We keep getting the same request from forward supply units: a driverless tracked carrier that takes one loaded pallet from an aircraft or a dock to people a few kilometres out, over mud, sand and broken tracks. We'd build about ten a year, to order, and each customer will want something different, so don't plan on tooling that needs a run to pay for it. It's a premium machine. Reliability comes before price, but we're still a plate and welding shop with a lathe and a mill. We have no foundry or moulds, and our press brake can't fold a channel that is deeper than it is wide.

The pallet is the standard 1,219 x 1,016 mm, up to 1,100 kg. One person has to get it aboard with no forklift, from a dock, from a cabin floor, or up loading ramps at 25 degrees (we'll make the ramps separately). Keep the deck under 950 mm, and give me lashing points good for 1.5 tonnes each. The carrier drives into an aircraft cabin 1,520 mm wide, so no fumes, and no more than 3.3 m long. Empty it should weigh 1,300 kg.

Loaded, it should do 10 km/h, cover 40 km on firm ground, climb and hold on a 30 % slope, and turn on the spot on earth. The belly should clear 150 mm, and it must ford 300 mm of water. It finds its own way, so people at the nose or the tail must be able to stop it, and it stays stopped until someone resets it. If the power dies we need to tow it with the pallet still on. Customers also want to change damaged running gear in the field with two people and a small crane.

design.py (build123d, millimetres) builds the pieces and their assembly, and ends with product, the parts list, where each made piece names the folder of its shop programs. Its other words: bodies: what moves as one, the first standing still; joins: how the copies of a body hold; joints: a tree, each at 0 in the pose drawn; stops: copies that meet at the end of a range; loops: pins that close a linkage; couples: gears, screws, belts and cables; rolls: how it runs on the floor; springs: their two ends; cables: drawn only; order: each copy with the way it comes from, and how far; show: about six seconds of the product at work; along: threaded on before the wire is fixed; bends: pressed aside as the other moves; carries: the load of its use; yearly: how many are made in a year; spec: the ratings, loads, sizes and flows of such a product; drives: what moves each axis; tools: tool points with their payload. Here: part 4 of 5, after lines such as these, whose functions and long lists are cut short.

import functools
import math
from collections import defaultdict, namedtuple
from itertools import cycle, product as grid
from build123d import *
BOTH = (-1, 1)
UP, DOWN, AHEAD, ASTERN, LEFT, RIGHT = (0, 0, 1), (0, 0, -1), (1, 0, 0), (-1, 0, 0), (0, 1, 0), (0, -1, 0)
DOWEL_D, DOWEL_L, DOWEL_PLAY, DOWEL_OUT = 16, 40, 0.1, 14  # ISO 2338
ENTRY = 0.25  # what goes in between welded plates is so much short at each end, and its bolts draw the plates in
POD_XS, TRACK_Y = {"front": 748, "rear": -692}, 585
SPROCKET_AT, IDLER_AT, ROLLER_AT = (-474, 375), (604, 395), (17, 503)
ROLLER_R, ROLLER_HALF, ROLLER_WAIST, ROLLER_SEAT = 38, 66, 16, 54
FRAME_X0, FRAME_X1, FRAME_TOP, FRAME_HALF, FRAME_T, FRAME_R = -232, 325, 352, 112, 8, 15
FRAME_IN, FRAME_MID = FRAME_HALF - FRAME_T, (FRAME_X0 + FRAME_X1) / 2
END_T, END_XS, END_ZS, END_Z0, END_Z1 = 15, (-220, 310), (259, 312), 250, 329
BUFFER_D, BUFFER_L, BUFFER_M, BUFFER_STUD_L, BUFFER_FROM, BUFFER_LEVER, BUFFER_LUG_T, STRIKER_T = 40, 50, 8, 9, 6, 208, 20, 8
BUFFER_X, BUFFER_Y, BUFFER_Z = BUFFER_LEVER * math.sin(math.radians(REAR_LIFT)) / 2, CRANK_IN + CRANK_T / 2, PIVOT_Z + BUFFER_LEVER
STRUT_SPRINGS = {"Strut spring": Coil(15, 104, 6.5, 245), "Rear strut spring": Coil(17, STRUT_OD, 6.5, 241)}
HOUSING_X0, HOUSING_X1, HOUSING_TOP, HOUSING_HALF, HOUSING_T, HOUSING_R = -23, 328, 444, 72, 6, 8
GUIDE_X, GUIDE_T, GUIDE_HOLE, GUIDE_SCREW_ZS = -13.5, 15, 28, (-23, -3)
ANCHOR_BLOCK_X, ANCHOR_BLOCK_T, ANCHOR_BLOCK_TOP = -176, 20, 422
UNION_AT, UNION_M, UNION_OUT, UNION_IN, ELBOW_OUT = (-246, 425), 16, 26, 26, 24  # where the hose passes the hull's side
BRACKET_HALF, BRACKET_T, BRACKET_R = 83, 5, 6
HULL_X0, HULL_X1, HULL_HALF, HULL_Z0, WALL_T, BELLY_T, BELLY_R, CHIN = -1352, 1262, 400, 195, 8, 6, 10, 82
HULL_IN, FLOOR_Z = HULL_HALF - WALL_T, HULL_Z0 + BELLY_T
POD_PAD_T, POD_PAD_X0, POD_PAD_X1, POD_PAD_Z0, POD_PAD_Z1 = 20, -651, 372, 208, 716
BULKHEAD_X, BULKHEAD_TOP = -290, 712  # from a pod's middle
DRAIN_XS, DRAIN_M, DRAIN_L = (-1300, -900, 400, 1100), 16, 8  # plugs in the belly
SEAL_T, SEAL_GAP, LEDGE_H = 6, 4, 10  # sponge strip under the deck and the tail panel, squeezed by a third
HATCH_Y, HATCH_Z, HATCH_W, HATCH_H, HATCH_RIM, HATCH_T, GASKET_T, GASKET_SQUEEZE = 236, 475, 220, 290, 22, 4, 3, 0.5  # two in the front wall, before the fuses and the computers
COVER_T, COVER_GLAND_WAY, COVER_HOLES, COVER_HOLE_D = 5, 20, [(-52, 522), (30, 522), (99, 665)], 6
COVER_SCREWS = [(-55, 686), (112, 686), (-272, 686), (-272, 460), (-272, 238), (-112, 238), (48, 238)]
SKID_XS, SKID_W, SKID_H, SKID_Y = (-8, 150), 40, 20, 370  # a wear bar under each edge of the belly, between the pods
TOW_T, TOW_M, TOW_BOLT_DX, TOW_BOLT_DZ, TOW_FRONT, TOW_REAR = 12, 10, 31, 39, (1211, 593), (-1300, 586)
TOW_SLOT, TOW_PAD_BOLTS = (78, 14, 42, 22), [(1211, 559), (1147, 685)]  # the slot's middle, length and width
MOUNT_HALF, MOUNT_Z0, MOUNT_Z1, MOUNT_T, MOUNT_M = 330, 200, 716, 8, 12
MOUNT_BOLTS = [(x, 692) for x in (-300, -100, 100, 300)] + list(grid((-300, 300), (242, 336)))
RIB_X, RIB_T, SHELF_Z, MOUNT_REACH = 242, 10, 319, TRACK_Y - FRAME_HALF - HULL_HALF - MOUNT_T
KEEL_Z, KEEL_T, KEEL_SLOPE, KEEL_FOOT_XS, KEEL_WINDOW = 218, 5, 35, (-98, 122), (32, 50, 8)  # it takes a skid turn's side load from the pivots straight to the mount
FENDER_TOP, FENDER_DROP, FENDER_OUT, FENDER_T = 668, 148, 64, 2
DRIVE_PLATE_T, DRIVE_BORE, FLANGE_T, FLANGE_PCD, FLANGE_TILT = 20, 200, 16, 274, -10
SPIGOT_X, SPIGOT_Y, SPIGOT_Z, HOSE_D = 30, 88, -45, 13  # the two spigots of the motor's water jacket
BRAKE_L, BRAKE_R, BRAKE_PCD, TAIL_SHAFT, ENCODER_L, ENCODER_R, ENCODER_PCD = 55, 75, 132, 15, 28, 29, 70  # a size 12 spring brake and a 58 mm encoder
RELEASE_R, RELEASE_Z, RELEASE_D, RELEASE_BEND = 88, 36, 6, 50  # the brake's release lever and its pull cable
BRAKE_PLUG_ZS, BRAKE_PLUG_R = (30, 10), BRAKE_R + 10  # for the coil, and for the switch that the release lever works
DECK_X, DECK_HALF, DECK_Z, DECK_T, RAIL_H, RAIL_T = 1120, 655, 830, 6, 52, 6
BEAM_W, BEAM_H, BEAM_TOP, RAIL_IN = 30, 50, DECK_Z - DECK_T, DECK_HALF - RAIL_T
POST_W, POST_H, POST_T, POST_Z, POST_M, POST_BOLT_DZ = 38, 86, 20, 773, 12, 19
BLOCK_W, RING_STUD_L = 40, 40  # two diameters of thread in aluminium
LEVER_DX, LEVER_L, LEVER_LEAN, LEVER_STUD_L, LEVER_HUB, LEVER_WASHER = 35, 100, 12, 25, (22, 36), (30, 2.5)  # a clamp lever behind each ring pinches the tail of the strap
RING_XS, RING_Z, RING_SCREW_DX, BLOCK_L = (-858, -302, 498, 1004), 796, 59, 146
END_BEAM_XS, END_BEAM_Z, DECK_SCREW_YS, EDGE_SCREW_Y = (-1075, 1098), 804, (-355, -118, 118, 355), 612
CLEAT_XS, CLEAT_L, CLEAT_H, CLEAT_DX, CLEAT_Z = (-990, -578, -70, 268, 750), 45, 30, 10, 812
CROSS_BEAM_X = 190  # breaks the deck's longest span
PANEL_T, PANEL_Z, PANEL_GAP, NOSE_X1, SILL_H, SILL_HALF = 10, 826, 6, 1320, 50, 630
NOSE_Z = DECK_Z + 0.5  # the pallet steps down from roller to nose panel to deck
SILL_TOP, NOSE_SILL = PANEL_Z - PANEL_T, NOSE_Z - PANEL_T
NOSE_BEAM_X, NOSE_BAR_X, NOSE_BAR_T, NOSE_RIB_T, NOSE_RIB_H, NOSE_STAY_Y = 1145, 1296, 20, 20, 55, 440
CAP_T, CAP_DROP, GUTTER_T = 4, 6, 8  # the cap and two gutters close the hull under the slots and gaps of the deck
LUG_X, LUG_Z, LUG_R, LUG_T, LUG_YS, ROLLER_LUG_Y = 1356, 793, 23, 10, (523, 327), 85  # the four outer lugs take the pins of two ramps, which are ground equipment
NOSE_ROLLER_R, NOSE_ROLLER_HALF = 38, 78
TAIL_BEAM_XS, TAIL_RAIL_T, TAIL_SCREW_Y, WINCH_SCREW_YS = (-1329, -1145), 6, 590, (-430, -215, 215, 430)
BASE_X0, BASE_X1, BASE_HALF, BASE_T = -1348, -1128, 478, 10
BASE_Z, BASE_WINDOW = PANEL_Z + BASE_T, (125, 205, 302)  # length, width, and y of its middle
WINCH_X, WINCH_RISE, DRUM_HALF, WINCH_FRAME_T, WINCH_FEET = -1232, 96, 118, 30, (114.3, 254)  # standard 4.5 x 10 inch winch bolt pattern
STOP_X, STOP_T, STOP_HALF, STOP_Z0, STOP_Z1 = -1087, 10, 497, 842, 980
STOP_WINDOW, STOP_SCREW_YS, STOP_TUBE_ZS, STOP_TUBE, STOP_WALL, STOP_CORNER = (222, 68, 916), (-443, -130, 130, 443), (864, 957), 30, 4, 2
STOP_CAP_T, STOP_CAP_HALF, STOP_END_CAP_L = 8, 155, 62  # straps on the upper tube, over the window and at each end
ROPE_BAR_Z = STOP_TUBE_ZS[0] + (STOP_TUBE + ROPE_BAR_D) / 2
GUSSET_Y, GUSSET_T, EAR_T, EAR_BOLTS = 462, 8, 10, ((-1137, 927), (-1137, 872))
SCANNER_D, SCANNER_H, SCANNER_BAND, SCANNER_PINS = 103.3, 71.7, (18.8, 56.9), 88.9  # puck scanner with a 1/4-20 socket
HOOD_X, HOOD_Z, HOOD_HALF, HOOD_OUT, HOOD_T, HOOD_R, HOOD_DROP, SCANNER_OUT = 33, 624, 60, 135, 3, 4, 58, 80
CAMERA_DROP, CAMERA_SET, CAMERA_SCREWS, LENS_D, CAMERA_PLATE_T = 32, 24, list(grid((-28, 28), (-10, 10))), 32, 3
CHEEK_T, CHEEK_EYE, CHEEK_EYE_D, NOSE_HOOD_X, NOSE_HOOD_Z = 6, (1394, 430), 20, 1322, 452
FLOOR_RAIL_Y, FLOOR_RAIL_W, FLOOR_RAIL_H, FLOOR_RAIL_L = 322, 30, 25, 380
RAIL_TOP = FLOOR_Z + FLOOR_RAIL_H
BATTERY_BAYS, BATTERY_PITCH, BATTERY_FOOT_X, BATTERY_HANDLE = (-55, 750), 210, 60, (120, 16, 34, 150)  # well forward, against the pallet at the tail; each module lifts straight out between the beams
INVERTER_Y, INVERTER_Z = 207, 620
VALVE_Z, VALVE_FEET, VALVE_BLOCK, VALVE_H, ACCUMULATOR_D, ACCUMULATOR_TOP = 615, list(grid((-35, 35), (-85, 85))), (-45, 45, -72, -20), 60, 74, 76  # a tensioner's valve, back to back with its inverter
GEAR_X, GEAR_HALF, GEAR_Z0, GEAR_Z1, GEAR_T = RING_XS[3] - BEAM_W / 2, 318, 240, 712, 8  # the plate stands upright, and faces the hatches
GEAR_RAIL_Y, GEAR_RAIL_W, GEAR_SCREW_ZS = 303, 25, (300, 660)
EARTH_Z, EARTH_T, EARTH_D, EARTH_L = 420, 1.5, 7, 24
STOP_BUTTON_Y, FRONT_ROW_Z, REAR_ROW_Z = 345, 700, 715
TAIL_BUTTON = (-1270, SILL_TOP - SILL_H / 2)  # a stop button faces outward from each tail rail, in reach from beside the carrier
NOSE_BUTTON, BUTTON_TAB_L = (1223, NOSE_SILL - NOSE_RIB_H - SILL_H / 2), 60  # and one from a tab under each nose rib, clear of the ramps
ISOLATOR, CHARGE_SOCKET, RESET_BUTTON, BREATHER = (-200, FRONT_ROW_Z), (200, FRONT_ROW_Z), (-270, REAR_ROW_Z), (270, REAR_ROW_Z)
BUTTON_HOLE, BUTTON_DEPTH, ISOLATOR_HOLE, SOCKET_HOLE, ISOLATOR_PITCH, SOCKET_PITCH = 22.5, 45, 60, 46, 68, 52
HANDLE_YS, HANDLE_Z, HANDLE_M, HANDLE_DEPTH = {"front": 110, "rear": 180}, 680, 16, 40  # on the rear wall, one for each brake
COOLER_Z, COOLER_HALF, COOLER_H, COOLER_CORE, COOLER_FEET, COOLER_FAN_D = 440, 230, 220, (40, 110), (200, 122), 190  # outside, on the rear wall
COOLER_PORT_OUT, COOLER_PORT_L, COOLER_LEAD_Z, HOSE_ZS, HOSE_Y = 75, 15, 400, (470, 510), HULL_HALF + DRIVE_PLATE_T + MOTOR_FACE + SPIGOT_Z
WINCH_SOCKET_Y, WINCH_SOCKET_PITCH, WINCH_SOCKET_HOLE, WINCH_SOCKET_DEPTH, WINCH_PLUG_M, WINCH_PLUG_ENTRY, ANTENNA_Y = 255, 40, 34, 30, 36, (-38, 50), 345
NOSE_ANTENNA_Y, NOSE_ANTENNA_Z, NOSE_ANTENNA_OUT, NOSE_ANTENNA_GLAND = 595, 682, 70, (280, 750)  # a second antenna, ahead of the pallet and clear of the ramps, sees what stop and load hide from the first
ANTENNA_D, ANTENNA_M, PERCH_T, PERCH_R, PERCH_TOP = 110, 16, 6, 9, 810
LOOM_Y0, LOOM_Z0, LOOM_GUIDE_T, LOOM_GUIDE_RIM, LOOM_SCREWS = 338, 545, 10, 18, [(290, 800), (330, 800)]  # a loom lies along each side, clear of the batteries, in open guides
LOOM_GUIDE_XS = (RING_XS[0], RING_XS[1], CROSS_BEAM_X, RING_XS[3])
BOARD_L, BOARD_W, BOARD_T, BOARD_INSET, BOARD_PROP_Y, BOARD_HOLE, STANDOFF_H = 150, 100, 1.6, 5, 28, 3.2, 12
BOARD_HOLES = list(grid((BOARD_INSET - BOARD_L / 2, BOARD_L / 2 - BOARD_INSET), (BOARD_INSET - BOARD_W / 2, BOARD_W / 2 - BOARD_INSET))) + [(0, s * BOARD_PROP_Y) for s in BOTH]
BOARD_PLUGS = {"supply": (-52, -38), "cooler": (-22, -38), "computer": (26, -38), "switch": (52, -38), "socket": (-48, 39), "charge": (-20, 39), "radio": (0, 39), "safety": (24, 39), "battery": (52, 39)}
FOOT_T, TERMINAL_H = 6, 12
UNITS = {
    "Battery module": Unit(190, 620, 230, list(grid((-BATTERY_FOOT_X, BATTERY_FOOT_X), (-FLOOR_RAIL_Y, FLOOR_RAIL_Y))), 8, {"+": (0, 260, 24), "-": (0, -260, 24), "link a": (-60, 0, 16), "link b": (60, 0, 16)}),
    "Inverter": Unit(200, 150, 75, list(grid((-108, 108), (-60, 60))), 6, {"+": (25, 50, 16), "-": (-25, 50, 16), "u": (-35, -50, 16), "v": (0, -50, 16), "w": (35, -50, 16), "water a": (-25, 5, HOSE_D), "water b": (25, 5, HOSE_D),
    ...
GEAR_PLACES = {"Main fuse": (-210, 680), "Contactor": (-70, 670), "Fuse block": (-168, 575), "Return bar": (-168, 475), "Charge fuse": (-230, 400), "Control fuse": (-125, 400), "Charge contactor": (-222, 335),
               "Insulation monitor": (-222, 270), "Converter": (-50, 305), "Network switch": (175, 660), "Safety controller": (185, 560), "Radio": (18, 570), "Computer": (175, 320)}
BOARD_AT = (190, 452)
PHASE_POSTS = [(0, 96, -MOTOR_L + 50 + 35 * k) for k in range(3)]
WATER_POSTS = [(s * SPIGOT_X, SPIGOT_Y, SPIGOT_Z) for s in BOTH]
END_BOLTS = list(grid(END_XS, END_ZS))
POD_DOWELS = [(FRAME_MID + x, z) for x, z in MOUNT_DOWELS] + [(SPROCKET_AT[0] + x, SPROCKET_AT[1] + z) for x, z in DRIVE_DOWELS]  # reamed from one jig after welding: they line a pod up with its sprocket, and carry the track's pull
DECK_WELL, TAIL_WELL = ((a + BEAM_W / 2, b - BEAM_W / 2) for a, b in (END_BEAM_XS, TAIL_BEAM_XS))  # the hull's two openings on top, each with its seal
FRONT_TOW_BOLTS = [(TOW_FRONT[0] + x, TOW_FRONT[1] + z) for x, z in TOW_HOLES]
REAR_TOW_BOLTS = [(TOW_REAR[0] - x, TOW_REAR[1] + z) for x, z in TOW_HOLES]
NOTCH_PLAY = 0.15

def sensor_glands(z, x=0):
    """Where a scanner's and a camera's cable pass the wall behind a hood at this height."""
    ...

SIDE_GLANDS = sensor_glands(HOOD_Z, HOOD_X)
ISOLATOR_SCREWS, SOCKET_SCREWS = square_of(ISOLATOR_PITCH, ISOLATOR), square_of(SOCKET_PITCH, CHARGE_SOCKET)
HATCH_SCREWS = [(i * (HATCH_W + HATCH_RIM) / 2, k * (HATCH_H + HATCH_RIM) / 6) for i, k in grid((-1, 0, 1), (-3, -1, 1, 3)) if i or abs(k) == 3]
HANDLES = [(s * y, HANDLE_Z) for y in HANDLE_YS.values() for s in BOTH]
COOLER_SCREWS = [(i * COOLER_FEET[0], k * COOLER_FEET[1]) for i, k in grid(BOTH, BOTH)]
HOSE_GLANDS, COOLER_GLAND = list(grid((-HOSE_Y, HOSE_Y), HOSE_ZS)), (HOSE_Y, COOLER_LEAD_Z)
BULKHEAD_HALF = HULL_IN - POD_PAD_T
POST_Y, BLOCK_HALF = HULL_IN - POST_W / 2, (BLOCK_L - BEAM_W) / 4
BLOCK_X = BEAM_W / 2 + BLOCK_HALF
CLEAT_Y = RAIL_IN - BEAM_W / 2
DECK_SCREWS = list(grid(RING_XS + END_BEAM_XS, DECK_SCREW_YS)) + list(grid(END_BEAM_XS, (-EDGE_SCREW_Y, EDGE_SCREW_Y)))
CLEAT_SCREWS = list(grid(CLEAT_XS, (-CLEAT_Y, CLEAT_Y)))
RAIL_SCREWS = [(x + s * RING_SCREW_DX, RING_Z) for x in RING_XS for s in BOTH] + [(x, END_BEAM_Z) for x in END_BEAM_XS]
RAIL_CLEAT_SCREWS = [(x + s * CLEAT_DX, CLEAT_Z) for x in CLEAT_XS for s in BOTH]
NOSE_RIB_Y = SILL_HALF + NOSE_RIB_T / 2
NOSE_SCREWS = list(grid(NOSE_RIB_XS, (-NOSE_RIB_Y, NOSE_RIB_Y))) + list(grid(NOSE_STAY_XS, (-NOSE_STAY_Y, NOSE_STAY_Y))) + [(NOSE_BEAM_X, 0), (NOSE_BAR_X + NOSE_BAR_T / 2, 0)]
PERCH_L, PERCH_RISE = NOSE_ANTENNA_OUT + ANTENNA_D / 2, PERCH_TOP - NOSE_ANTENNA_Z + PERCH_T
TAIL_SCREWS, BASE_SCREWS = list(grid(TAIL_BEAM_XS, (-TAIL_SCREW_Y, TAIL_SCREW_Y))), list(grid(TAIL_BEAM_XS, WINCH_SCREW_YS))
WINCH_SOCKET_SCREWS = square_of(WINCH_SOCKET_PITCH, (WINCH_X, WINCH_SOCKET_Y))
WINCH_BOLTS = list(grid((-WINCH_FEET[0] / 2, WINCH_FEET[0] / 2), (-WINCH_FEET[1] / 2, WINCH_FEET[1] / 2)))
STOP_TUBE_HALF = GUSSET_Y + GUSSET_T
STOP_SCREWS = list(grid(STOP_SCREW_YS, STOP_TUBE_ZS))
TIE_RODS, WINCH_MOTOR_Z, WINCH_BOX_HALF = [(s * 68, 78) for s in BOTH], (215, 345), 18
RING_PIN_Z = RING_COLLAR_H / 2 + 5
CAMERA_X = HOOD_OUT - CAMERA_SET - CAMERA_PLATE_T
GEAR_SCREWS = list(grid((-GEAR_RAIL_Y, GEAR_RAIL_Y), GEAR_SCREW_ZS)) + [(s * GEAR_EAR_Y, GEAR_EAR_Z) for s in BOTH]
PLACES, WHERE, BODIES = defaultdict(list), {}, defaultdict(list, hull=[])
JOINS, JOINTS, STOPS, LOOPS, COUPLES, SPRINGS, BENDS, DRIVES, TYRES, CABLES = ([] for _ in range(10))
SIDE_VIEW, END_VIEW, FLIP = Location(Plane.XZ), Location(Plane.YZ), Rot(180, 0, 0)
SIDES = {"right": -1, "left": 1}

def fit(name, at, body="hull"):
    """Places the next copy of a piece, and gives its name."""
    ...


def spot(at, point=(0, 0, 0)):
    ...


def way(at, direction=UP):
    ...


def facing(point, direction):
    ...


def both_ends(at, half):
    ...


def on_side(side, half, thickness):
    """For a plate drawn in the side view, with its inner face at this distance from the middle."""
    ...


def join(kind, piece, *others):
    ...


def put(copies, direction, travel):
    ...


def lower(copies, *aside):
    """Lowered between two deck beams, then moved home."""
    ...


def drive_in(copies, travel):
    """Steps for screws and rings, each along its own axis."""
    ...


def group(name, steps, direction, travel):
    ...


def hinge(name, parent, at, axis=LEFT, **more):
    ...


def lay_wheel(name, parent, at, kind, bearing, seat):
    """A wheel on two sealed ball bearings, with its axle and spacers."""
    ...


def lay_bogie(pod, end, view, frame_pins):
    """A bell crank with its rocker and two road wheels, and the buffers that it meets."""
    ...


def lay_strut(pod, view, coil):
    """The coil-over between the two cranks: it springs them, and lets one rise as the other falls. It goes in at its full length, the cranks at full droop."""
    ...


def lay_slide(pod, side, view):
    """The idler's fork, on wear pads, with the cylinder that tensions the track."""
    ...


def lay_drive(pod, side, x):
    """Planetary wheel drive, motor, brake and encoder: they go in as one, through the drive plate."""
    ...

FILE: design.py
def lay_pod(pod, side, x, coil):
    view, out, inward = Pos(x, side * TRACK_Y, 0) * SIDE_VIEW, (0, side, 0), (0, -side, 0)
    along = view * Rot(0, 90, 0)
    mount = Location(Plane((x + FRAME_MID, side * HULL_HALF, 0), x_dir=(-side, 0, 0), z_dir=out))
    sprocket, motor, drive_steps = lay_drive(pod, side, x)

    # the welded frame and its mount
    *halves, housing, anchor, bracket = (fit(name, view) for name in ("Right frame half", "Left frame half", "Slide housing", "Anchor", "Roller bracket"))
    outer, inner = halves[::-side]
    anchor_block, plate = fit("Anchor block", along * Pos(0, 0, ANCHOR_BLOCK_X)), fit("Mount plate", mount)
    edgewise = lambda name, at_x, t: fit(name, mount * Pos(at_x + t / 2, 0, MOUNT_T) * Rot(0, -90, 0))
    ribs, cheeks = [edgewise("Mount rib", s * RIB_X, RIB_T) for s in BOTH], [edgewise("Fender cheek", s * (MOUNT_HALF - 4), FENDER_T) for s in BOTH]
    shelf = fit("Mount shelf", mount * Pos(0, SHELF_Z + RIB_T, MOUNT_T) * Rot(90, 0, 0))
    fender = fit("Fender", mount * Pos(0, FENDER_TOP, MOUNT_T) * Rot(-math.degrees(math.atan2(FENDER_OUT, FENDER_DROP)), 0, 0))
    keel = fit("Keel", mount * Pos(0, KEEL_Z, MOUNT_T) * Rot(-KEEL_SLOPE, 0, 0) * (Pos(0, 0, KEEL_T) * Rot(0, 180, 0) if side > 0 else Pos()) * Pos(-FRAME_MID, 0))
    lugs = [fit("Buffer lug", along * Pos(0, 0, BUFFER_X) * Rot(0, turned, 0) * Pos(0, 0, -BUFFER_LUG_T / 2)) for turned in (180, 0)]
    for half, lug in zip(halves, lugs):
        join("weld", half, lug)
    join("weld", outer, inner, housing, anchor, anchor_block)
    join("weld", inner, housing, anchor, anchor_block, shelf, keel, *ribs)
    join("weld", plate, shelf, fender, keel, *ribs, *cheeks)
    join("weld", anchor, anchor_block)
    join("weld", housing, bracket)
    steps = [{"put": [outer]}, put(inner, inward, 20), put(lugs, DOWN, 270), put([housing, anchor_block], UP, 20), put(anchor, UP, 110), put(bracket, UP, 20), put(ribs, inward, 20), put(shelf, inward, 90), put(keel, inward, 90), put(plate, inward, 20), put(cheeks, out, 20), put(fender, out, 20)]
    ends = [fit("End plate", along * Pos(0, 0, end_x - END_T / 2)) for end_x in END_XS]
    end_bolts = [fit("Hex bolt M8x20", face) for p in END_BOLTS for face in both_ends(view * Pos(*p), FRAME_HALF)]
    guide = fit("Rod guide", along * Pos(0, IDLER_AT[1], GUIDE_X - GUIDE_T / 2))
    guide_screws = [fit("Sunk screw M5x16", face) for z in GUIDE_SCREW_ZS for face in both_ends(view * Pos(GUIDE_X, IDLER_AT[1] + z), HOUSING_HALF - 0.1)]
    steps += [put(ends[0], ASTERN, 40), put(ends[1], AHEAD, 40), *drive_in(end_bolts, 30), put(guide, ASTERN, 30), *drive_in(guide_screws, 25)]

    # what rolls and springs
    pins = []
    (front_wheels, front_buffers, front), (rear_wheels, rear_buffers, rear) = (lay_bogie(pod, end, view, pins) for end in (1, -1))
    steps += [front_buffers, rear_buffers] + group(f"{pod} suspension", front + group(f"{pod} trailing bogie", rear, ASTERN, 50) + lay_strut(pod, view, coil), DOWN, 260) + drive_in(pins, 45)
    idler, slide_steps = lay_slide(pod, side, view)
    roller, _, built = lay_wheel(f"{pod} top roller", "hull", view * Pos(*ROLLER_AT), "Top roller", "6003", ROLLER_SEAT)
    steps += slide_steps + group(f"{pod} top roller", built, UP, 70) + drive_in([fit("Hex bolt M10x25", face) for face in both_ends(view * Pos(*ROLLER_AT), BRACKET_HALF)], 35)
    union = fit("Hose union", facing((x + UNION_AT[0], side * HULL_HALF, UNION_AT[1]), out))
    mount_bolts = [fit("Flange bolt M12x35", mount * Pos(*p, MOUNT_T)) for p in MOUNT_BOLTS]
    track = fit("Track", view)
    for joint, wheel in front_wheels + rear_wheels + [(f"{pod} idler", idler), (f"{pod} top roller", roller)]:
        COUPLES.append({"follows": joint, "drive": f"{pod} sprocket", "between": [wheel, sprocket], "belt": track})
    TYRES.append(list(front_wheels[0]))
    return motor, drive_steps + [put(union, out, 40)] + group(pod, steps, out, 60) + [put(mount_bolts, out, 50), {"put": [track], "in_place": "wound"}]  # the track goes on slack, before the cylinder is filled


def lay_sensors(at):
    """A hood with its scanner and camera: the pieces to weld, and the steps that follow the paint."""
    outward, ahead = way(at, AHEAD), at * Pos(CAMERA_X, -CAMERA_DROP) * Rot(0, 90, 0)
    hood, plate, stand = fit("Sensor hood", at), fit("Camera plate", ahead), at * Pos(SCANNER_OUT, 0) * Rot(-90, 0, 90)
    join("weld", hood, plate)
    scanner, screw = [fit("Scanner body", stand), fit("Scanner window", stand)], fit("Scanner screw", stand * Pos(0, 0, -HOOD_T) * FLIP)
    camera, screws = fit("Camera", ahead), [fit("Button screw M4x10", ahead * Pos(*p, CAMERA_PLATE_T)) for p in CAMERA_SCREWS]
    steps = [put(scanner, UP, 8), put(screw, DOWN, 70), {"put": [camera], "path": [[-25 * v for v in outward], [0, 0, -60]]}, put(screws, outward, 30)]
    leads = [(spot(at, (SCANNER_OUT - SCANNER_D / 2, 10, 0)), way(at, ASTERN)), (spot(at, (CAMERA_X - 20, -CAMERA_DROP, 0)), way(at, ASTERN))]
    return hood, [put(hood, outward, 100), put(plate, outward, 40)], steps, leads


def lay_hull():
    """The aluminium weldment, with the beams that carry the deck."""
    belly = fit("Belly", SIDE_VIEW)
    walls = [fit("Front wall", Pos(HULL_X1 - WALL_T, 0, 0) * END_VIEW), fit("Rear wall", Pos(HULL_X0, 0, 0) * END_VIEW)]
    bulkheads = [fit("Bulkhead", Pos(x + BULKHEAD_X - WALL_T / 2, 0, 0) * END_VIEW) for x in POD_XS.values()]
    steps, sides, dowels = [{"put": [belly]}], [], []
    for s in BOTH:
        side, pads = fit("Hull side", on_side(s, HULL_IN, WALL_T)), [fit("Pod pad", Pos(x, 0, 0) * on_side(s, BULKHEAD_HALF, POD_PAD_T)) for x in POD_XS.values()]
        join("weld", side, belly, *walls, *pads)
        for pad, bulkhead, pod in zip(pads, bulkheads, POD_XS.values()):
            join("weld", pad, bulkhead)
            dowels += [fit("Dowel 16x40", facing((pod + x, s * (HULL_HALF + DOWEL_OUT - DOWEL_L), z), (0, s, 0))) for x, z in POD_DOWELS]  # pod and drive hang on them while their bolts go in
            join("press", pad, *dowels[-len(POD_DOWELS):])
        posts = [fit("Beam post", face) for x in RING_XS for face in both_ends(Pos(x, s * POST_Y, POST_Z) * END_VIEW * Rot(0, 0, 180), BEAM_W / 2 + NOTCH_PLAY)]  # the bolt from ahead is the lower, and passes under the end beam
        join("weld", side, *posts)
        steps += group(f"hull side {s}", [{"put": [side]}, put(pads + posts, (0, -s, 0), 20)], (0, s, 0), 20)  # the pads are welded all round while the side lies flat
        sides.append(side)
    rails = [fit("Battery rail", Pos(x, s * FLOOR_RAIL_Y, FLOOR_Z)) for x in BATTERY_BAYS for s in BOTH] + [fit("Gear rail", Pos(GEAR_X, s * GEAR_RAIL_Y, 0)) for s in BOTH]
    skids = [fit("Skid", Pos(0, s * SKID_Y, HULL_Z0)) for s in BOTH]
    join("weld", belly, *walls, *bulkheads, *rails, *skids)
    others = [fit("End beam", Pos(x, 0, BEAM_TOP)) for x in END_BEAM_XS] + [fit("Cross beam", Pos(CROSS_BEAM_X, 0, BEAM_TOP))]
    nose_beam, tail_beams = fit("Nose beam", Pos(NOSE_BEAM_X, 0, NOSE_SILL)), [fit("Tail beam", Pos(x, 0, SILL_TOP)) for x in TAIL_BEAM_XS]
    ledges = [fit("Seal ledge", Pos(x - s * WALL_T / 2, 0, top - SEAL_GAP)) for well, top in ((DECK_WELL, BEAM_TOP), (TAIL_WELL, SILL_TOP)) for s, x in zip(BOTH, well)]
    for side in sides:
        join("weld", side, *others, nose_beam, *tail_beams)
    for ledge, beam in zip(ledges, others[:2] + tail_beams):
        join("weld", ledge, beam)  # the seam runs on round its ends, to the hull's sides
    join("weld", walls[1], tail_beams[0])
    steps += [put(rails + bulkheads, UP, 640), put(walls[0], AHEAD, 20), put(walls[1], ASTERN, 20), put(others + tail_beams + [nose_beam], UP, 110), put(ledges, UP, 20), put(skids, DOWN, 20)]
    bar, stays = fit("Nose bar", Pos(NOSE_BAR_X, 0, NOSE_SILL)), [fit("Nose stay", Pos(0, s * NOSE_STAY_Y, NOSE_SILL)) for s in BOTH]
    cap = fit("Hull cap", Pos(0, 0, NOSE_SILL - CAP_DROP - CAP_T))
    gutters = [fit("Rear gutter", Pos(0, 0, SILL_TOP - GUTTER_T)), fit("Front gutter", Pos(0, 0, NOSE_SILL - CAP_DROP - GUTTER_T))]
    cheeks, roller_lugs = ([fit(name, on_side(s, half, t)) for s in BOTH] for name, half, t in (("Nose cheek", HOOD_HALF, CHEEK_T), ("Roller lug", ROLLER_LUG_Y - LUG_T / 2, LUG_T)))
    join("weld", cap, nose_beam, walls[0], *sides)
    for gutter, *edges in zip(gutters, others, (tail_beams[1], nose_beam)):
        join("weld", gutter, *edges, *sides)
    perch = fit("Antenna perch", Location(Plane((NOSE_BAR_X + NOSE_BAR_T + PERCH_L, NOSE_ANTENNA_Y, NOSE_ANTENNA_Z - PERCH_T), x_dir=RIGHT, z_dir=ASTERN)))
    join("weld", bar, perch, *cheeks, *roller_lugs)
    steps += [put([cap, *gutters], UP, 20), put(stays + cheeks + roller_lugs, AHEAD, 20), put(bar, UP, 60), put(perch, AHEAD, 20)]
    for s, stay in zip(BOTH, stays):
        rib, rail = fit("Nose rib", Pos(0, s * NOSE_RIB_Y, NOSE_SILL)), fit("Tail rail", Pos(0, s * (SILL_HALF + TAIL_RAIL_T / 2), SILL_TOP))
        lugs = [fit("Nose lug", Pos(LUG_X, 0, LUG_Z) * on_side(s, y - LUG_T / 2, LUG_T)) for y in LUG_YS]
        join("weld", nose_beam, rib, stay)
        join("weld", bar, rib, stay, *lugs)
        join("weld", rail, *tail_beams)
        tab = fit("Button tab", Pos(0, s * (SILL_HALF + NOSE_RIB_T - TAIL_RAIL_T / 2), NOSE_SILL - NOSE_RIB_H))
        join("weld", rib, tab)
        steps += [put([rib, rail], (0, s, 0), 20), put(lugs, AHEAD, 20), put(tab, DOWN, 20)]
    front_hood, front_welds, front_steps, front_leads = lay_sensors(Pos(NOSE_HOOD_X, 0, NOSE_HOOD_Z) * SIDE_VIEW)
    rear_hood, rear_welds, rear_steps, rear_leads = lay_sensors(Pos(HULL_X0, 0, HOOD_Z) * Rot(0, 0, 180) * SIDE_VIEW)
    join("weld", walls[0], *cheeks, *roller_lugs)
    join("weld", front_hood, *cheeks)
    join("weld", rear_hood, walls[1])
    steps += front_welds + rear_welds + drive_in(dowels, 30) + drive_in([fit("Drain plug", Pos(x, 0, HULL_Z0) * FLIP) for x in DRAIN_XS], 15)

    beams = [fit("Deck beam", Pos(x - BEAM_W / 2, 0, BEAM_TOP) * END_VIEW) for x in RING_XS]
    for side in sides:
        join("glue", side, *beams)  # bedded in sealant where they pass the side
    steps.append(put(beams, UP, 110))
    for at in PLACES["Beam post"]:
        bolt, out, (x, y, _) = fit("Hex bolt M12x70", at * Pos(0, POST_BOLT_DZ, POST_T)), [80 * v for v in way(at)], spot(at)
        to_hatch = [0, math.copysign(HATCH_Y, y) - y, HATCH_Z - POST_Z]
        steps.append(lower(bolt, out) if x < RING_XS[-1] else {"put": [bolt], "path": [out, to_hatch, [250, 0, 0]]})  # the foremost go in through the hatches
    glands = [fit("Gland M12", facing((x, y, z), direction)) for x, height, direction in ((HULL_X1, NOSE_HOOD_Z, AHEAD), (HULL_X0, HOOD_Z, ASTERN)) for y, z in sensor_glands(height)]
    glands += [fit("Gland M12", facing((HULL_X1, *NOSE_ANTENNA_GLAND), AHEAD))] + [fit("Gland M12", facing((x, s * HULL_HALF, z), (0, s, 0))) for (x, z), s in grid((TAIL_BUTTON, NOSE_BUTTON), BOTH)]
    roller_at = Pos(LUG_X, 0, LUG_Z) * SIDE_VIEW
    roller = fit("Nose roller", roller_at, "nose roller")
    bushes = [fit("Flanged bush", face, "nose roller") for face in both_ends(roller_at, NOSE_ROLLER_HALF)]
    join("press", roller, *bushes)
    hinge("nose roller", "hull", roller_at)
    steps += group("nose roller", [{"put": [roller]}, *drive_in(bushes, 30), put(fit("Nose pin", roller_at), LEFT, 170)], AHEAD, 70)
    steps += drive_in([fit("Fitted bolt M16", face) for face in both_ends(roller_at, ROLLER_LUG_Y + LUG_T / 2)], 45)
    return steps + drive_in(glands, 12) + front_steps + rear_steps, {"front": front_leads, "rear": rear_leads}


def lay_hull_side(s):
    """Tow eyes, and the plate between the pods that carries the side's sensors."""
    out = (0, s, 0)
    bolt = lambda name, points, y: [fit(name, facing((x, s * y, z), out)) for x, z in points]
    astern = Pos(REAR_TOW_BOLTS[0][0], 0, TOW_REAR[1]) * Rot(0, 0, 180)
    pad = fit("Tow pad", on_side(s, BULKHEAD_HALF, POD_PAD_T))
    join("glue", pad, f"Hull side-{BOTH.index(s) + 1}")  # bedded in sealant, which shuts the six bolt holes
    steps = [lower(pad, (0, -25 * s, 0), (-400, 0, 0)), put(bolt("Hex bolt M8x25", TOW_PAD_BOLTS, HULL_HALF), out, 35)]
    steps += [put([fit("Tow eye", Pos(TOW_FRONT[0], 0, TOW_FRONT[1]) * on_side(s, HULL_HALF, TOW_T)), fit("Tow spacer", astern * on_side(-s, HULL_HALF, DRIVE_PLATE_T))], out, 20)]
    steps += [put(fit("Rear tow eye", astern * on_side(-s, HULL_HALF + DRIVE_PLATE_T, TOW_T)), out, 20)]
    steps += [put(bolt("Hex bolt M10x40", FRONT_TOW_BOLTS, HULL_HALF + TOW_T) + bolt("Hex bolt M10x60", REAR_TOW_BOLTS, HULL_HALF + DRIVE_PLATE_T + TOW_T), out, 70)]
    face, cover = HULL_HALF + COVER_T, fit("Side cover", on_side(s, HULL_HALF, COVER_T))
    hood, welds, sensors, leads = lay_sensors(Pos(HOOD_X, s * face, HOOD_Z) * Rot(0, 0, 90 * s) * SIDE_VIEW)
    join("weld", hood, cover)
    closing = [put(bolt("Gland M12", SIDE_GLANDS, HULL_HALF), out, 12), {"group": f"side cover {s}", "steps": [{"put": [cover]}, *welds, *sensors]},
               {"put": [f"@side cover {s}"], "path": [[0, 30 * s, 0], [15, 0, 0], [0, 0, 640]]}, put(bolt("Hex bolt M6x12", COVER_SCREWS, face), out, 25)]
    return steps, closing, leads


def lay_deck():
    flush = lambda name, points, z: [fit(name, Pos(*p, z - 0.1)) for p in points]
    steps = []
    for s in BOTH:
        out = (0, s, 0)
        screw = lambda name, points: [fit(name, facing((x, s * DECK_HALF, z), out)) for x, z in points]
        cleats = [fit("Deck cleat", Pos(x, s * CLEAT_Y, BEAM_TOP)) for x in CLEAT_XS]
        blocks = [fit("Ring block", Pos(x, s * (RAIL_IN - BLOCK_W / 2), BEAM_TOP) * Rot(0, 0, turned) * Pos(BLOCK_X, 0)) for x in RING_XS for turned in (0, 180)]
        steps += [put(fit("Deck rail", on_side(s, RAIL_IN, RAIL_T)), out, 20), put(blocks, UP, 60), put(screw("Button screw M10x25", RAIL_SCREWS), out, 35), put(cleats, UP, 40), put(screw("Button screw M8x16", RAIL_CLEAT_SCREWS), out, 25)]
        for x in RING_XS:
            at = Location(Plane((x, s * DECK_HALF, RING_Z), x_dir=(-s, 0, 0), z_dir=out))
            ring = f"ring {len(PLACES['Ring stud']) + 1}"
            parts = [fit("Ring stud", at), fit("Ring collar", at, f"{ring} swivel"), fit("Ring bail", at * Pos(0, 0, RING_PIN_Z), ring)]
            hinge(f"{ring} swivel", "hull", at, out, slack=True)
            hinge(ring, f"{ring} swivel", WHERE[parts[2]], (s, 0, 0), slack=True)
            behind = at * Pos(-s * LEVER_DX, 0, -RAIL_T - BLOCK_W) * Rot(0, 180, s * LEVER_LEAN)
            steps += [put(parts, out, 50), put(fit("Clamp lever", behind), way(behind), 30)]
    seals = [fit(name, Pos(0, 0, top - SEAL_GAP)) for name, top in (("Deck seal", BEAM_TOP), ("Tail seal", SILL_TOP))]
    for seal in seals:
        join("glue", seal, "Hull side-1", "Hull side-2")
    panels = [fit("Deck plate", Pos(0, 0, BEAM_TOP)), fit("Nose panel", Pos(0, 0, NOSE_SILL)), fit("Tail panel", Pos(0, 0, SILL_TOP))]
    screws = flush("Sealing screw", DECK_SCREWS, DECK_Z) + flush("Sunk screw M6x16", CLEAT_SCREWS, DECK_Z) + flush("Sunk screw M8x25", NOSE_SCREWS, NOSE_Z) + flush("Sunk screw M8x25", TAIL_SCREWS, PANEL_Z)
    return steps + [put(seals, UP, 20), put(panels, UP, 20), put(screws, UP, 35)]


def lay_winch():
    base, at = fit("Winch base", Pos(0, 0, PANEL_Z)), Pos(WINCH_X, 0, BASE_Z + WINCH_RISE) * SIDE_VIEW
    gussets = [fit("Stop gusset", on_side(s, GUSSET_Y, GUSSET_T)) for s in BOTH]
    join("weld", base, *gussets)
    winch = [fit("Winch frame", at), fit("Winch motor", at), fit("Winch drum", at, "winch"), fit("Winch rope", at, "winch")]
    hinge("winch", "hull", at)
    DRIVES.append({"joint": "winch", "by": winch[1:3], "rated": 700, "peak": 1100, "speed": 90, "brake": True})  # 11.4 and 18 kN on the rope's top layer
    feet = [fit("Sunk screw M10x30", Pos(WINCH_X + x, y, PANEL_Z + 0.1) * FLIP) for x, y in WINCH_BOLTS]
    socket = Pos(WINCH_X, WINCH_SOCKET_Y, PANEL_Z)
    antennas = [fit("Antenna", Pos(*p)) for p in ((WINCH_X, ANTENNA_Y, PANEL_Z), (NOSE_BAR_X + NOSE_BAR_T + NOSE_ANTENNA_OUT, NOSE_ANTENNA_Y, NOSE_ANTENNA_Z))]
    steps = [put([fit("Winch socket", socket), *antennas], UP, 40), put([fit("Cap screw M5x14", Pos(*p, PANEL_Z + FOOT_T)) for p in WINCH_SOCKET_SCREWS], UP, 25)]
    steps += group("winch", [{"put": [base]}, put(gussets, UP, 20), put(winch, UP, 30), put(feet, DOWN, 40)], UP, 60)
    steps += [put([fit("Sunk screw M10x40", Pos(*p, BASE_Z - 0.1)) for p in BASE_SCREWS], UP, 50), put(fit("Winch plug", socket), UP, 25)]
    middle = STOP_X - STOP_TUBE / 2
    tubes, posts = [fit("Stop tube", Pos(middle, 0, z)) for z in STOP_TUBE_ZS], [fit("Stop post", Pos(middle, y, sum(STOP_TUBE_ZS) / 2)) for y in STOP_SCREW_YS[1:3]]
    ears = [fit("Stop ear", on_side(s, GUSSET_Y - 2 * ENTRY - EAR_T, EAR_T)) for s in BOTH]
    for member in tubes:
        join("weld", member, *posts, *ears)
    bar, plate = fit("Rope bar", Pos(middle, 0, ROPE_BAR_Z) * SIDE_VIEW), fit("Stop plate", Pos(STOP_X, 0, 0) * END_VIEW)
    join("weld", bar, *posts)
    top = STOP_TUBE_ZS[1] + STOP_TUBE / 2
    caps = [fit("Stop cap", Pos(middle, 0, top))] + [fit("Stop end cap", Pos(middle, s * (STOP_TUBE_HALF - STOP_END_CAP_L / 2), top)) for s in BOTH]
    join("weld", tubes[1], *caps)
    screws = [fit("Sunk screw M4x16", facing((STOP_X + STOP_T - 0.1, y, z), AHEAD)) for y, z in STOP_SCREWS]
    steps += group("pallet stop", [{"put": [tubes[0]]}, put(posts, UP, 20), put(bar, UP, 80), put(tubes[1], UP, 20), put(caps, UP, 20), put(ears, ASTERN, 20), put(plate, AHEAD, 20), put(screws, AHEAD, 25)], AHEAD, 60)
    return steps + drive_in([fit("Hex bolt M8x16", facing((x, s * (GUSSET_Y + GUSSET_T), z), (0, s, 0))) for s in BOTH for x, z in EAR_BOLTS], 25)


def lay_unit(name, at):
    unit = UNITS[name]
    return fit(name, at), [fit({6: "Cap screw M6x14", 8: "Cap screw M8x20"}[unit.screw], at * Pos(*p, FOOT_T)) for p in unit.feet]


FRONT_FACE, REAR_FACE = Pos(HULL_X1, 0, 0) * END_VIEW, Pos(HULL_X0, 0, 0) * END_VIEW


def lay_end_walls():
    """Stop buttons, isolator, charge socket and hatches ahead; reset button, brake releases and the cooler astern; a stop button on each tail rail and under each nose rib."""
    steps, astern = [], lambda name, points: [fit(name, REAR_FACE * Pos(*p) * Rot(0, 180, 0)) for p in points]
    buttons = [fit("Stop button", FRONT_FACE * Pos(s * STOP_BUTTON_Y, FRONT_ROW_Z)) for s in BOTH] + astern("Reset button", [RESET_BUTTON])
    buttons += [fit("Stop button", facing((TAIL_BUTTON[0], s * (SILL_HALF + TAIL_RAIL_T), TAIL_BUTTON[1]), (0, s, 0))) for s in BOTH]
    buttons += [fit("Stop button", facing((NOSE_BUTTON[0], s * (SILL_HALF + NOSE_RIB_T), NOSE_BUTTON[1]), (0, s, 0))) for s in BOTH]
    nuts = [fit("Button nut", WHERE[button] * Pos(0, 0, -t) * FLIP) for button, t in zip(buttons, [WALL_T] * 3 + [TAIL_RAIL_T] * 4)]
    steps += [*drive_in(buttons, 65), *drive_in(nuts[2:], 55)]
    steps += [{"put": [nut], "path": [[-55, 0, 0], [0, s * (HATCH_Y - STOP_BUTTON_Y), HATCH_Z - FRONT_ROW_Z], [250, 0, 0]]} for s, nut in zip(BOTH, nuts)]  # through the hatches
    for name, centre, points in (("Isolator", ISOLATOR, ISOLATOR_SCREWS), ("Charge socket", CHARGE_SOCKET, SOCKET_SCREWS)):
        steps += [put(fit(name, FRONT_FACE * Pos(*centre)), AHEAD, 70), put([fit("Cap screw M5x14", FRONT_FACE * Pos(*p, FOOT_T)) for p in points], AHEAD, 25)]
    for s in BOTH:
        at, seat = FRONT_FACE * Pos(s * HATCH_Y, HATCH_Z), GASKET_T - GASKET_SQUEEZE
        steps += [put(fit("Hatch gasket", at), AHEAD, 20), put(fit("Hatch", at * Pos(0, 0, seat)), AHEAD, 20), put([fit("Cap screw M6x14", at * Pos(*p, seat + HATCH_T)) for p in HATCH_SCREWS], AHEAD, 25)]
    steps.append(put(astern("Release handle", HANDLES) + astern("Breather", [BREATHER]) + astern("Gland M20", HOSE_GLANDS) + astern("Gland M16", [COOLER_GLAND]), ASTERN, 55))
    cooler, = astern("Cooler", [(0, COOLER_Z)])
    return steps + [put(cooler, ASTERN, 40), put([fit("Cap screw M6x14", WHERE[cooler] * Pos(*p, FOOT_T)) for p in COOLER_SCREWS], ASTERN, 130)]

def lay_electrics():
    """Inverters and tension valves, the plate with switchgear and computers, and the batteries."""
    steps = []
    for x, s in grid(POD_XS.values(), BOTH):
        unit, screws = lay_unit("Inverter", Location(Plane((x + BULKHEAD_X - WALL_T / 2, s * INVERTER_Y, INVERTER_Z), x_dir=RIGHT, z_dir=ASTERN)))
        steps += [lower(unit, (-200 if x < 0 else -40, 0, 0)), lower(screws, (-220 if x < 0 else -120, 0, 0))]
        bulkhead = Pos(x + BULKHEAD_X, 0, 0)
        trim = fit("Edge trim", bulkhead * Rot(0, 0, 180 * (s < 0)) * END_VIEW * Pos(0, 0, -WALL_T / 2))
        join("glue", trim, f"Bulkhead-{1 + (x < 0)}")
        at = bulkhead * END_VIEW * Pos(s * INVERTER_Y, VALVE_Z, WALL_T / 2)
        valve, screws = fit("Tension valve", at), [fit("Cap screw M6x14", at * Pos(*p, FOOT_T)) for p in VALVE_FEET]
        steps += [lower(trim, (0, 0, 180), (-40, 0, 0)), lower(valve, (180, 0, 0)), lower(screws, (180, 0, 0))]
    earths = [Location(Plane((GEAR_X + GEAR_RAIL_W, s * GEAR_RAIL_Y, EARTH_Z), x_dir=UP, z_dir=AHEAD)) for s in BOTH]  # spots that are masked from the paint
    for name, z in (("Earth lug", 0), ("Cap screw M6x14", EARTH_T)):
        steps.append({"put": [fit(name, at * Pos(0, 0, z)) for at in earths], "path": [[25, 0, 0], [0, 0, 440]]})
    plate = Pos(GEAR_X, 0, 0) * END_VIEW
    built = [{"put": [fit("Gear plate", plate * Pos(0, 0, -GEAR_T))]}]
    for name, at in GEAR_PLACES.items():
        unit, screws = lay_unit(name, plate * Pos(*at))
        built += [put(unit, AHEAD, 20), put(screws, AHEAD, 90)]
    board = plate * Pos(*BOARD_AT, STANDOFF_H)
    built += [put([fit("Board pillar", board * Pos(*p, -STANDOFF_H)) for p in BOARD_HOLES], AHEAD, 15), put(fit("Controller board", board), AHEAD, 20), put([fit("Cap screw M3x8", board * Pos(*p, BOARD_T)) for p in BOARD_HOLES], AHEAD, 20)]
    steps += [{"group": "gear plate", "steps": built}, {"put": ["@gear plate"], "path": [[-130, 0, 0], [0, 0, 620]]}, put([fit("Cap screw M8x20", plate * Pos(*p, -GEAR_T) * FLIP) for p in GEAR_SCREWS], ASTERN, 30)]
    for k, (bay, s) in enumerate(grid(BATTERY_BAYS, BOTH)):
        module, screws = lay_unit("Battery module", Pos(bay + s * BATTERY_PITCH / 2, 0, RAIL_TOP) * Rot(0, 0, 180 * k))
        steps += [put(module, UP, 620), put(screws, UP, 260)]
    for x, s in grid(LOOM_GUIDE_XS, BOTH):
        face = x - BEAM_W / 2 - LOOM_GUIDE_T
        guide = fit("Loom guide", Pos(face + LOOM_GUIDE_T * (s < 0), 0, 0) * Rot(0, 0, 180 * (s < 0)) * END_VIEW)
        bolts = [fit("Flange bolt M6x20", facing((face, s * y, z), ASTERN)) for y, z in LOOM_SCREWS]
        steps += [lower(copies, (-40, 0, 0)) for copies in (guide, bolts)]
    return steps


ORDER, SENSOR_LEADS = lay_hull()
MOTORS, CLOSING = {}, []
for side_name, s in SIDES.items():
    for (end_name, x), coil in zip(POD_XS.items(), STRUT_SPRINGS):
        MOTORS[x, s], built = lay_pod(f"{end_name} {side_name}", s, x, coil)
        ORDER += built
    eyes, closing, SENSOR_LEADS[side_name] = lay_hull_side(s)
    ORDER, CLOSING = ORDER + eyes, CLOSING + closing
ORDER += lay_electrics() + lay_end_walls() + CLOSING + lay_deck() + lay_winch()


# ---------------------------------------------------------------- wiring, hoses and pull cables
# Traction rail: four LiFePO4 modules in series, 102 V, 28.7 kWh, 400 A peak; 70 mm2 through the 400 A fuse, the isolator and the contactor to the fused busbar, and back by the return bar.
#   Four track motors: each on its own inverter (125 A fuse, 25 mm2 pair), three 25 mm2 phases; its encoder and thermistor go to the inverter's feedback plug, its brake to the inverter's 24 V output.
#   Winch: 40 A fuse, a 10 mm2 pair and a control cable to the sealed socket in the tail panel, which takes the plug of the winch's own lead.
#   Neither pole touches the hull: an insulation monitor watches both, and the hull has an earth lead to the charge socket.
# Charging: the socket's 10 mm2 pair passes a two-pole contactor of its own and a 50 A fuse to the battery side of the main contactor, which stays open.
#   The charger's 24 V pin wakes board and batteries and is the only supply of that contactor's coil, so the socket is dead without a charger; the board drops it when the pilot pin breaks.
#   A switch in the socket tells the safety controller of a plug, and the drives stay off.
# 24 V rail: an isolated 16 A converter hangs, by a 10 A fuse, on the contactor's battery side, so that it wakes with the isolator.
#   It supplies the controller board, which feeds safety controller, cooler, radio, computer and network switch. No two of the board's plugs are alike.
#   Four scanners and four cameras: one cable each, data and 24 V, to the network switch.
#   The radio has two antennas, at the tail and at the nose, and takes satellites and link from whichever hears them better.
# Stop: six buttons and the radio each have a two-channel input of the safety controller, whose test pulses find a cross short.
#   It has two outputs for the safe torque off of inverters and winch, and two for the contactor's coil, whose mirror contact it reads back. Torque goes, the brakes close, and only the reset button restores them.
# CAN and both safe-torque-off wires run from the safety controller through all four inverters; the battery modules' managers form a chain of their own.
# Cooling: on each side a loop of glycol runs from the cooler through two inverters and two motors. It takes 3 kW out of the hull, so that the batteries stay near the outside air.
# Towing: each brake has a pull cable to a locking handle on the rear wall, and is released by hand, with no power and the pallet aboard.
#   Each brake's release lever works a two-channel switch, wired to the safety controller: while any brake is off, or a lead is broken, the drives get no torque and the reset is refused.
# Tensioners: a hose runs from each cylinder, by a union in the hull's side, to its valve and accumulator, filled to 61 bar: 3 kN at the idler, 2.6 at full take-up.
#   Oil passes freely to the cylinder, through a check valve. It comes back only by a solenoid valve, which the inverter opens while its motor pulls ahead, or stands still with its brake closed.
#   So in reverse, in braking, on the inside of a turn and without power the idler holds the 10 kN that full torque puts on it; a stone lifts the relief valve, at 245 bar or 12 kN, half of the idler bearings' static rating.
#   A pressure switch tells the inverter of a leak. To change a track, the oil is let off at the elbow's coupling, and the idler is pushed back.
# Cables end in lugs or keyed plugs and hoses in clips, and all are tied to the guides and to each other every 300 mm; lugs, plugs, clips and ties are left out

RED, BLACK, ORANGE, GREY, GREEN_YELLOW, BLUE, ROPE = "#b3261e rubber", "black rubber", "#d9661f rubber", "dark grey rubber", "#8fb31e rubber", "#1e4fb3 rubber", "#2a2622 plastic"
MAIN, FEED, LEAD, SIGNAL, WINCH_LEAD = 15, 10, 9, 6, 16
LOOM_X0, LOOM_YS, SIGNAL_ZS = -1140, (363, 356, 349, 342), (682, 690, 698, 706)
HOSE_ROW, LINK_ROW, RETURN_ROW, WINCH_ROW, FEED_ROWS = 553, 569, 585, 644, (655, 667)
INNER_LANE, MIDDLE_LANE, OUTER_LANE = 346, 354, 361
SIGNAL_LANES = {s: iter([(s * y, z) for y, z in grid(LOOM_YS, SIGNAL_ZS)]) for s in BOTH}
MAIN_LAYER, LAYERS = GEAR_X + 147, cycle(GEAR_X + x for x in (120, 131, 162, 173, 184))  # how far before the gear plate the cables cross


def cable(d, finish, *corners, bend=None):
    """A cable through these corners, each bent to a little over three diameters' radius."""
    points = [Vector(*p) for p in corners]
    ways = [(b - a).normalized() for a, b in zip(points, points[1:])]
    through = [(points[0], ways[0])]
    for p, before, after in zip(points[1:], ways, ways[1:]):
        if back := (bend or 3.4 * d) * math.tan(math.radians(before.get_angle(after)) / 2):
            through += [(p - before * back, before), (p + after * back, after)]
    through.append((points[-1], ways[-1]))
    CABLES.append({"d": d, "finish": finish, "through": [["hull", [round(v, 2) for v in p], [round(v, 4) for v in heading]] for p, heading in through]})


def terminal(name, key, number=1):
    unit = UNITS[name]
    return spot(WHERE[f"{name}-{number}"], (*unit.terminals[key][:2], unit.height + TERMINAL_H))


def plug(key):
    return spot(WHERE["Controller board-1"], (*BOARD_PLUGS[key], BOARD_T))


def hop(d, finish, a, b, rise=0):
    """Between two terminals that face up."""
    top = max(a[2], b[2]) + 4 * d + rise
    cable(d, finish, a, (*a[:2], top), (*b[:2], top), b)


def patch(d, finish, start, end):
    """From these corners straight ahead or astern into a layer before the gear plate, and across it to a terminal."""
    x = MAIN_LAYER if d == MAIN else next(LAYERS)
    cable(d, finish, *start, (x, *start[-1][1:]), (x, *end[1:]), end)


def upright(p, lane, ahead=90):
    return [p, (*p[:2], lane[1]), (p[0] + ahead, *lane)]


def from_inverter(p, lane, back):
    return [p, (p[0] - back, *p[1:]), (p[0] - back, *lane)]


def from_tail(p, lane):
    return [p, (-1260, *p[1:]), (LOOM_X0, *lane)]


def wire_batteries():
    pole = functools.partial(terminal, "Battery module")
    for k in (1, 3):
        hop(MAIN, ORANGE, pole("+", k), pole("-", k + 1))
    link = (-MIDDLE_LANE, LINK_ROW)
    cable(MAIN, ORANGE, *upright(pole("+", 2), link, 70), *upright(pole("-", 3), link, -90)[::-1])
    for k in (1, 2, 3):
        hop(SIGNAL, GREY, *(pole("link b" if k % 2 else "link a", n) for n in (k, k + 1)), 20)
    patch(SIGNAL, GREY, upright(pole("link a", 4), next(SIGNAL_LANES[1]), 40), plug("battery"))
    patch(MAIN, BLACK, upright(pole("-", 1), (-INNER_LANE, RETURN_ROW)), terminal("Return bar", "in"))
    patch(MAIN, RED, upright(pole("+", 4), link, 80), terminal("Main fuse", "in"))
    studs, fused = [(HULL_X1 - 50 - TERMINAL_H, ISOLATOR[0] + dy, ISOLATOR[1]) for dy in (-14, 14)], terminal("Main fuse", "out")
    cable(MAIN, RED, fused, (fused[0] + 30, *fused[1:]), (studs[0][0] - 30, *studs[0][1:]), studs[0])
    patch(MAIN, RED, studs[1:], terminal("Contactor", "in"))
    patch(MAIN, RED, [terminal("Contactor", "out")], terminal("Fuse block", "in"))


def wire_charging():
    pin = lambda dy, dz: [(HULL_X1 - 40, CHARGE_SOCKET[0] + dy, CHARGE_SOCKET[1] + dz)]
    lugs = [spot(at, (EARTH_L, 0, EARTH_D / 2)) for at in PLACES["Earth lug"]]
    earth_right, earth_left = ([p, (*p[:2], p[2] + 30)] for p in lugs)
    patch(LEAD, RED, pin(-7, 10), terminal("Charge contactor", "+ in"))
    patch(LEAD, BLACK, pin(-7, -10), terminal("Charge contactor", "- in"))
    patch(SIGNAL, GREY, pin(10, 10), terminal("Safety controller", "socket"))
    patch(SIGNAL, GREY, pin(10, -10), plug("socket"))
    patch(SIGNAL, GREEN_YELLOW, earth_left, pin(14, 0)[0])
    patch(SIGNAL, GREEN_YELLOW, earth_right, terminal("Insulation monitor", "earth"))


def wire_gear_plate():
    for d, finish, a, b in ((LEAD, RED, ("Charge contactor", "+ out"), ("Charge fuse", "in")), (LEAD, RED, ("Charge fuse", "out"), ("Contactor", "charge")), (LEAD, BLACK, ("Charge contactor", "- out"), ("Return bar", "charge")),
                            (SIGNAL, RED, ("Contactor", "tap"), ("Control fuse", "in")), (SIGNAL, RED, ("Control fuse", "out"), ("Converter", "+")), (SIGNAL, BLACK, ("Return bar", "converter"), ("Converter", "-")),
                            (SIGNAL, RED, ("Control fuse", "sense"), ("Insulation monitor", "+")), (SIGNAL, BLACK, ("Return bar", "sense"), ("Insulation monitor", "-")),
                            (SIGNAL, GREY, ("Insulation monitor", "alarm"), ("Safety controller", "monitor")), (SIGNAL, GREY, ("Contactor", "coil"), ("Safety controller", "contactor")),
                            (SIGNAL, GREY, ("Radio", "stop"), ("Safety controller", "radio")), (SIGNAL, GREY, ("Computer", "network"), ("Network switch", "uplink")), (SIGNAL, GREY, ("Computer", "radio"), ("Radio", "data"))):
        patch(d, finish, [terminal(*a)], terminal(*b))
    for key, *unit in (("supply", "Converter", "out"), ("charge", "Charge contactor", "coil"), ("computer", "Computer", "supply"), ("switch", "Network switch", "supply"), ("radio", "Radio", "supply"), ("safety", "Safety controller", "board")):
        patch(SIGNAL, GREY, [plug(key)], terminal(*unit))


def wire_tail():
    """Winch, antennas, cooler and the buttons."""
    socket = lambda dy: (WINCH_X, WINCH_SOCKET_Y + dy, PANEL_Z - WINCH_SOCKET_DEPTH)
    (entry, rise), lead = WINCH_PLUG_ENTRY, (WINCH_X - WINCH_BOX_HALF, -sum(WINCH_MOTOR_Z) / 2)
    cable(WINCH_LEAD, BLACK, *[(*p, PANEL_Z + rise) for p in (lead, (BASE_X0 + 10, lead[1]), (BASE_X0 + 10, WINCH_SOCKET_Y), (WINCH_X + entry, WINCH_SOCKET_Y))])
    for bar, finish, dy, y in (("Fuse block", RED, 10, OUTER_LANE), ("Return bar", BLACK, -10, INNER_LANE)):
        patch(LEAD, finish, upright(socket(dy), (y, WINCH_ROW), 70), terminal(bar, 4))
    patch(SIGNAL, GREY, upright(socket(0), next(SIGNAL_LANES[1])), terminal("Safety controller", "winch"))
    patch(SIGNAL, GREY, upright((WINCH_X, ANTENNA_Y, PANEL_Z + 5), next(SIGNAL_LANES[1])), terminal("Radio", "tail"))
    foot, (y, z), under, behind_perch = spot(WHERE["Antenna-2"], (0, 0, 5)), NOSE_ANTENNA_GLAND, NOSE_ANTENNA_Z - 40, NOSE_BAR_X + NOSE_BAR_T / 2
    patch(SIGNAL, GREY, [foot, (*foot[:2], under), (behind_perch, foot[1], under), (behind_perch, foot[1], z), (behind_perch, y, z)], terminal("Radio", "nose"))
    behind = WALL_T + BUTTON_DEPTH
    for side_name, s in SIDES.items():
        (x, z), lane = TAIL_BUTTON, next(SIGNAL_LANES[s])
        patch(SIGNAL, GREY, [(x, s * (SILL_HALF + TAIL_RAIL_T - behind), z), (x, lane[0], z), (x, *lane)], terminal("Safety controller", f"rear {side_name}"))
        patch(SIGNAL, GREY, [(HULL_X1 - behind, s * STOP_BUTTON_Y, FRONT_ROW_Z)], terminal("Safety controller", f"front {side_name}"))
    patch(SIGNAL, GREY, from_tail((HULL_X0 + behind, *RESET_BUTTON), next(SIGNAL_LANES[-1])), terminal("Safety controller", "reset"))
    patch(LEAD, GREY, from_cooler(*COOLER_GLAND) + [(-1300, *COOLER_GLAND), (-1300, MIDDLE_LANE, LINK_ROW)], plug("cooler"))


def wire_nose_buttons():
    """The right button's cable crosses the hull above the isolator."""
    (x, z), behind = NOSE_BUTTON, WALL_T + BUTTON_DEPTH
    for (side_name, s), lane in zip(SIDES.items(), (INNER_LANE, OUTER_LANE)):
        patch(SIGNAL, GREY, [(x, s * (SILL_HALF + NOSE_RIB_T - behind), z), (x, lane, z)], terminal("Safety controller", f"nose {side_name}"))


def wire_sensors():
    ports = (terminal("Network switch", k) for k in range(8))
    for where in ("rear", "right", "left", "front"):
        for s, (p, inward) in zip(BOTH, SENSOR_LEADS[where]):
            start = [p] if where == "front" else from_tail(p, next(SIGNAL_LANES[s])) if where == "rear" else [p, (p[0], -LOOM_YS[0] * inward[1], p[2])]
            patch(SIGNAL, GREY, start, next(ports))


def wire_drives():
    bus = {}
    for n, (x, s) in enumerate(grid(POD_XS.values(), BOTH), 1):
        post_of, (stator, brake, encoder) = functools.partial(terminal, "Inverter", number=n), (WHERE[copy] for copy in MOTORS[x, s])
        for pole, bar, finish in (("+", "Fuse block", RED), ("-", "Return bar", BLACK)):
            outer = abs(post_of(pole)[1]) > INVERTER_Y
            patch(FEED, finish, from_inverter(post_of(pole), (s * (INNER_LANE if outer else OUTER_LANE), FEED_ROWS[x < 0]), 40 if outer else 54), terminal(bar, n - 1))
        for a, b in zip(sorted(map(post_of, "uvw")), sorted(spot(stator, p) for p in PHASE_POSTS)):
            cable(FEED, ORANGE, a, (b[0], *a[1:]), b)
        for k, b in enumerate((spot(brake, (0, BRAKE_PLUG_R, BRAKE_PLUG_ZS[0])), spot(encoder, (0, ENCODER_R + 10, 17)))):
            a = post_of((s, k))
            cable(SIGNAL, GREY, a, (b[0], *a[1:]), (*b[:2], a[2] - 50), b)
        bus[x > 0, s] = [post_of((-s, k)) for k in (0, 1)]
    for s in BOTH:
        lane = next(SIGNAL_LANES[s])
        cable(SIGNAL, GREY, *from_inverter(bus[True, s][0], lane, 120), *from_inverter(bus[False, s][1], lane, 85)[::-1])
    patch(SIGNAL, GREY, from_inverter(bus[True, 1][1], next(SIGNAL_LANES[1]), 85), terminal("Safety controller", "drives"))
    right, left = bus[False, -1][0], bus[False, 1][0]
    cable(SIGNAL, GREY, right, (right[0] - 30, *right[1:]), (right[0] - 30, right[1], 520), (left[0] - 30, left[1], 520), (left[0] - 30, *left[1:]), left)


def from_cooler(y, z):
    x = HULL_X0 - COOLER_PORT_OUT
    return [(x, math.copysign(COOLER_HALF + COOLER_PORT_L, y), z), (x, y, z)]


def plumb_side(s):
    """Cooler, rear inverter, front inverter, front motor, rear motor, and back."""
    front, rear = ([*sorted((terminal("Inverter", key, n + (s > 0)) for key in ("water a", "water b")), key=lambda p: abs(p[1])), *sorted(spot(WHERE[MOTORS[x, s][0]], p) for p in WATER_POSTS)]
                   for n, x in zip((1, 3), POD_XS.values()))  # the inverter's inner and outer port, the motor's after and forward spigot
    (low, high), out, back = HOSE_ZS, (s * OUTER_LANE, HOSE_ROW), (s * INNER_LANE, HOSE_ROW)
    over = lambda p: (*p[:2], high)
    for corners in ([*from_cooler(s * HOSE_Y, low), (-1295, s * HOSE_Y, low), (-1295, *rear[0][1:]), rear[0]],
                    from_inverter(rear[1], out, 60) + from_inverter(front[0], out, 142)[::-1],
                    [front[1], (front[3][0], *front[1][1:]), over(front[3]), front[3]],
                    [front[2], over(front[2]), (front[2][0] - 44, *back), (rear[3][0] + 100, *back), over(rear[3]), rear[3]],
                    [rear[2], over(rear[2]), *from_cooler(s * HOSE_Y, high)[::-1]]):
        cable(HOSE_D, BLUE, *corners)


def rig_releases():
    """The front brakes' cables run on the floor, under the batteries."""
    for (end, x), s in grid(POD_XS.items(), BOTH):
        lever, y, riser = spot(WHERE[MOTORS[x, s][1]], (0, -RELEASE_R, RELEASE_Z)), s * (12 if x > 0 else 24), -1245
        floor = [(lever[0] - 100, y, FLOOR_Z + 12), (riser, y, FLOOR_Z + 12)] if x > 0 else [(riser, y, 380)]
        handle = (s * HANDLE_YS[end], HANDLE_Z)
        cable(RELEASE_D, BLACK, lever, (lever[0], y, lever[2]), *floor, (riser, y, 500), (riser, *handle), (HULL_X0 + WALL_T + HANDLE_DEPTH, *handle), bend=RELEASE_BEND)


def wire_releases():
    """From the switch on each brake to the safety controller."""
    for (end, x), (side_name, s) in grid(POD_XS.items(), SIDES.items()):
        p, lane = spot(WHERE[MOTORS[x, s][1]], (0, BRAKE_PLUG_R, BRAKE_PLUG_ZS[1])), (s * LOOM_YS[-1], SIGNAL_ZS[2 + (x < 0)])
        riser, turn_z = p[0] - 45, p[2] + 25
        patch(SIGNAL, GREY, [p, (*p[:2], turn_z), (riser, p[1], turn_z), (riser, p[1], lane[1]), (riser, *lane)], terminal("Safety controller", (end, side_name)))
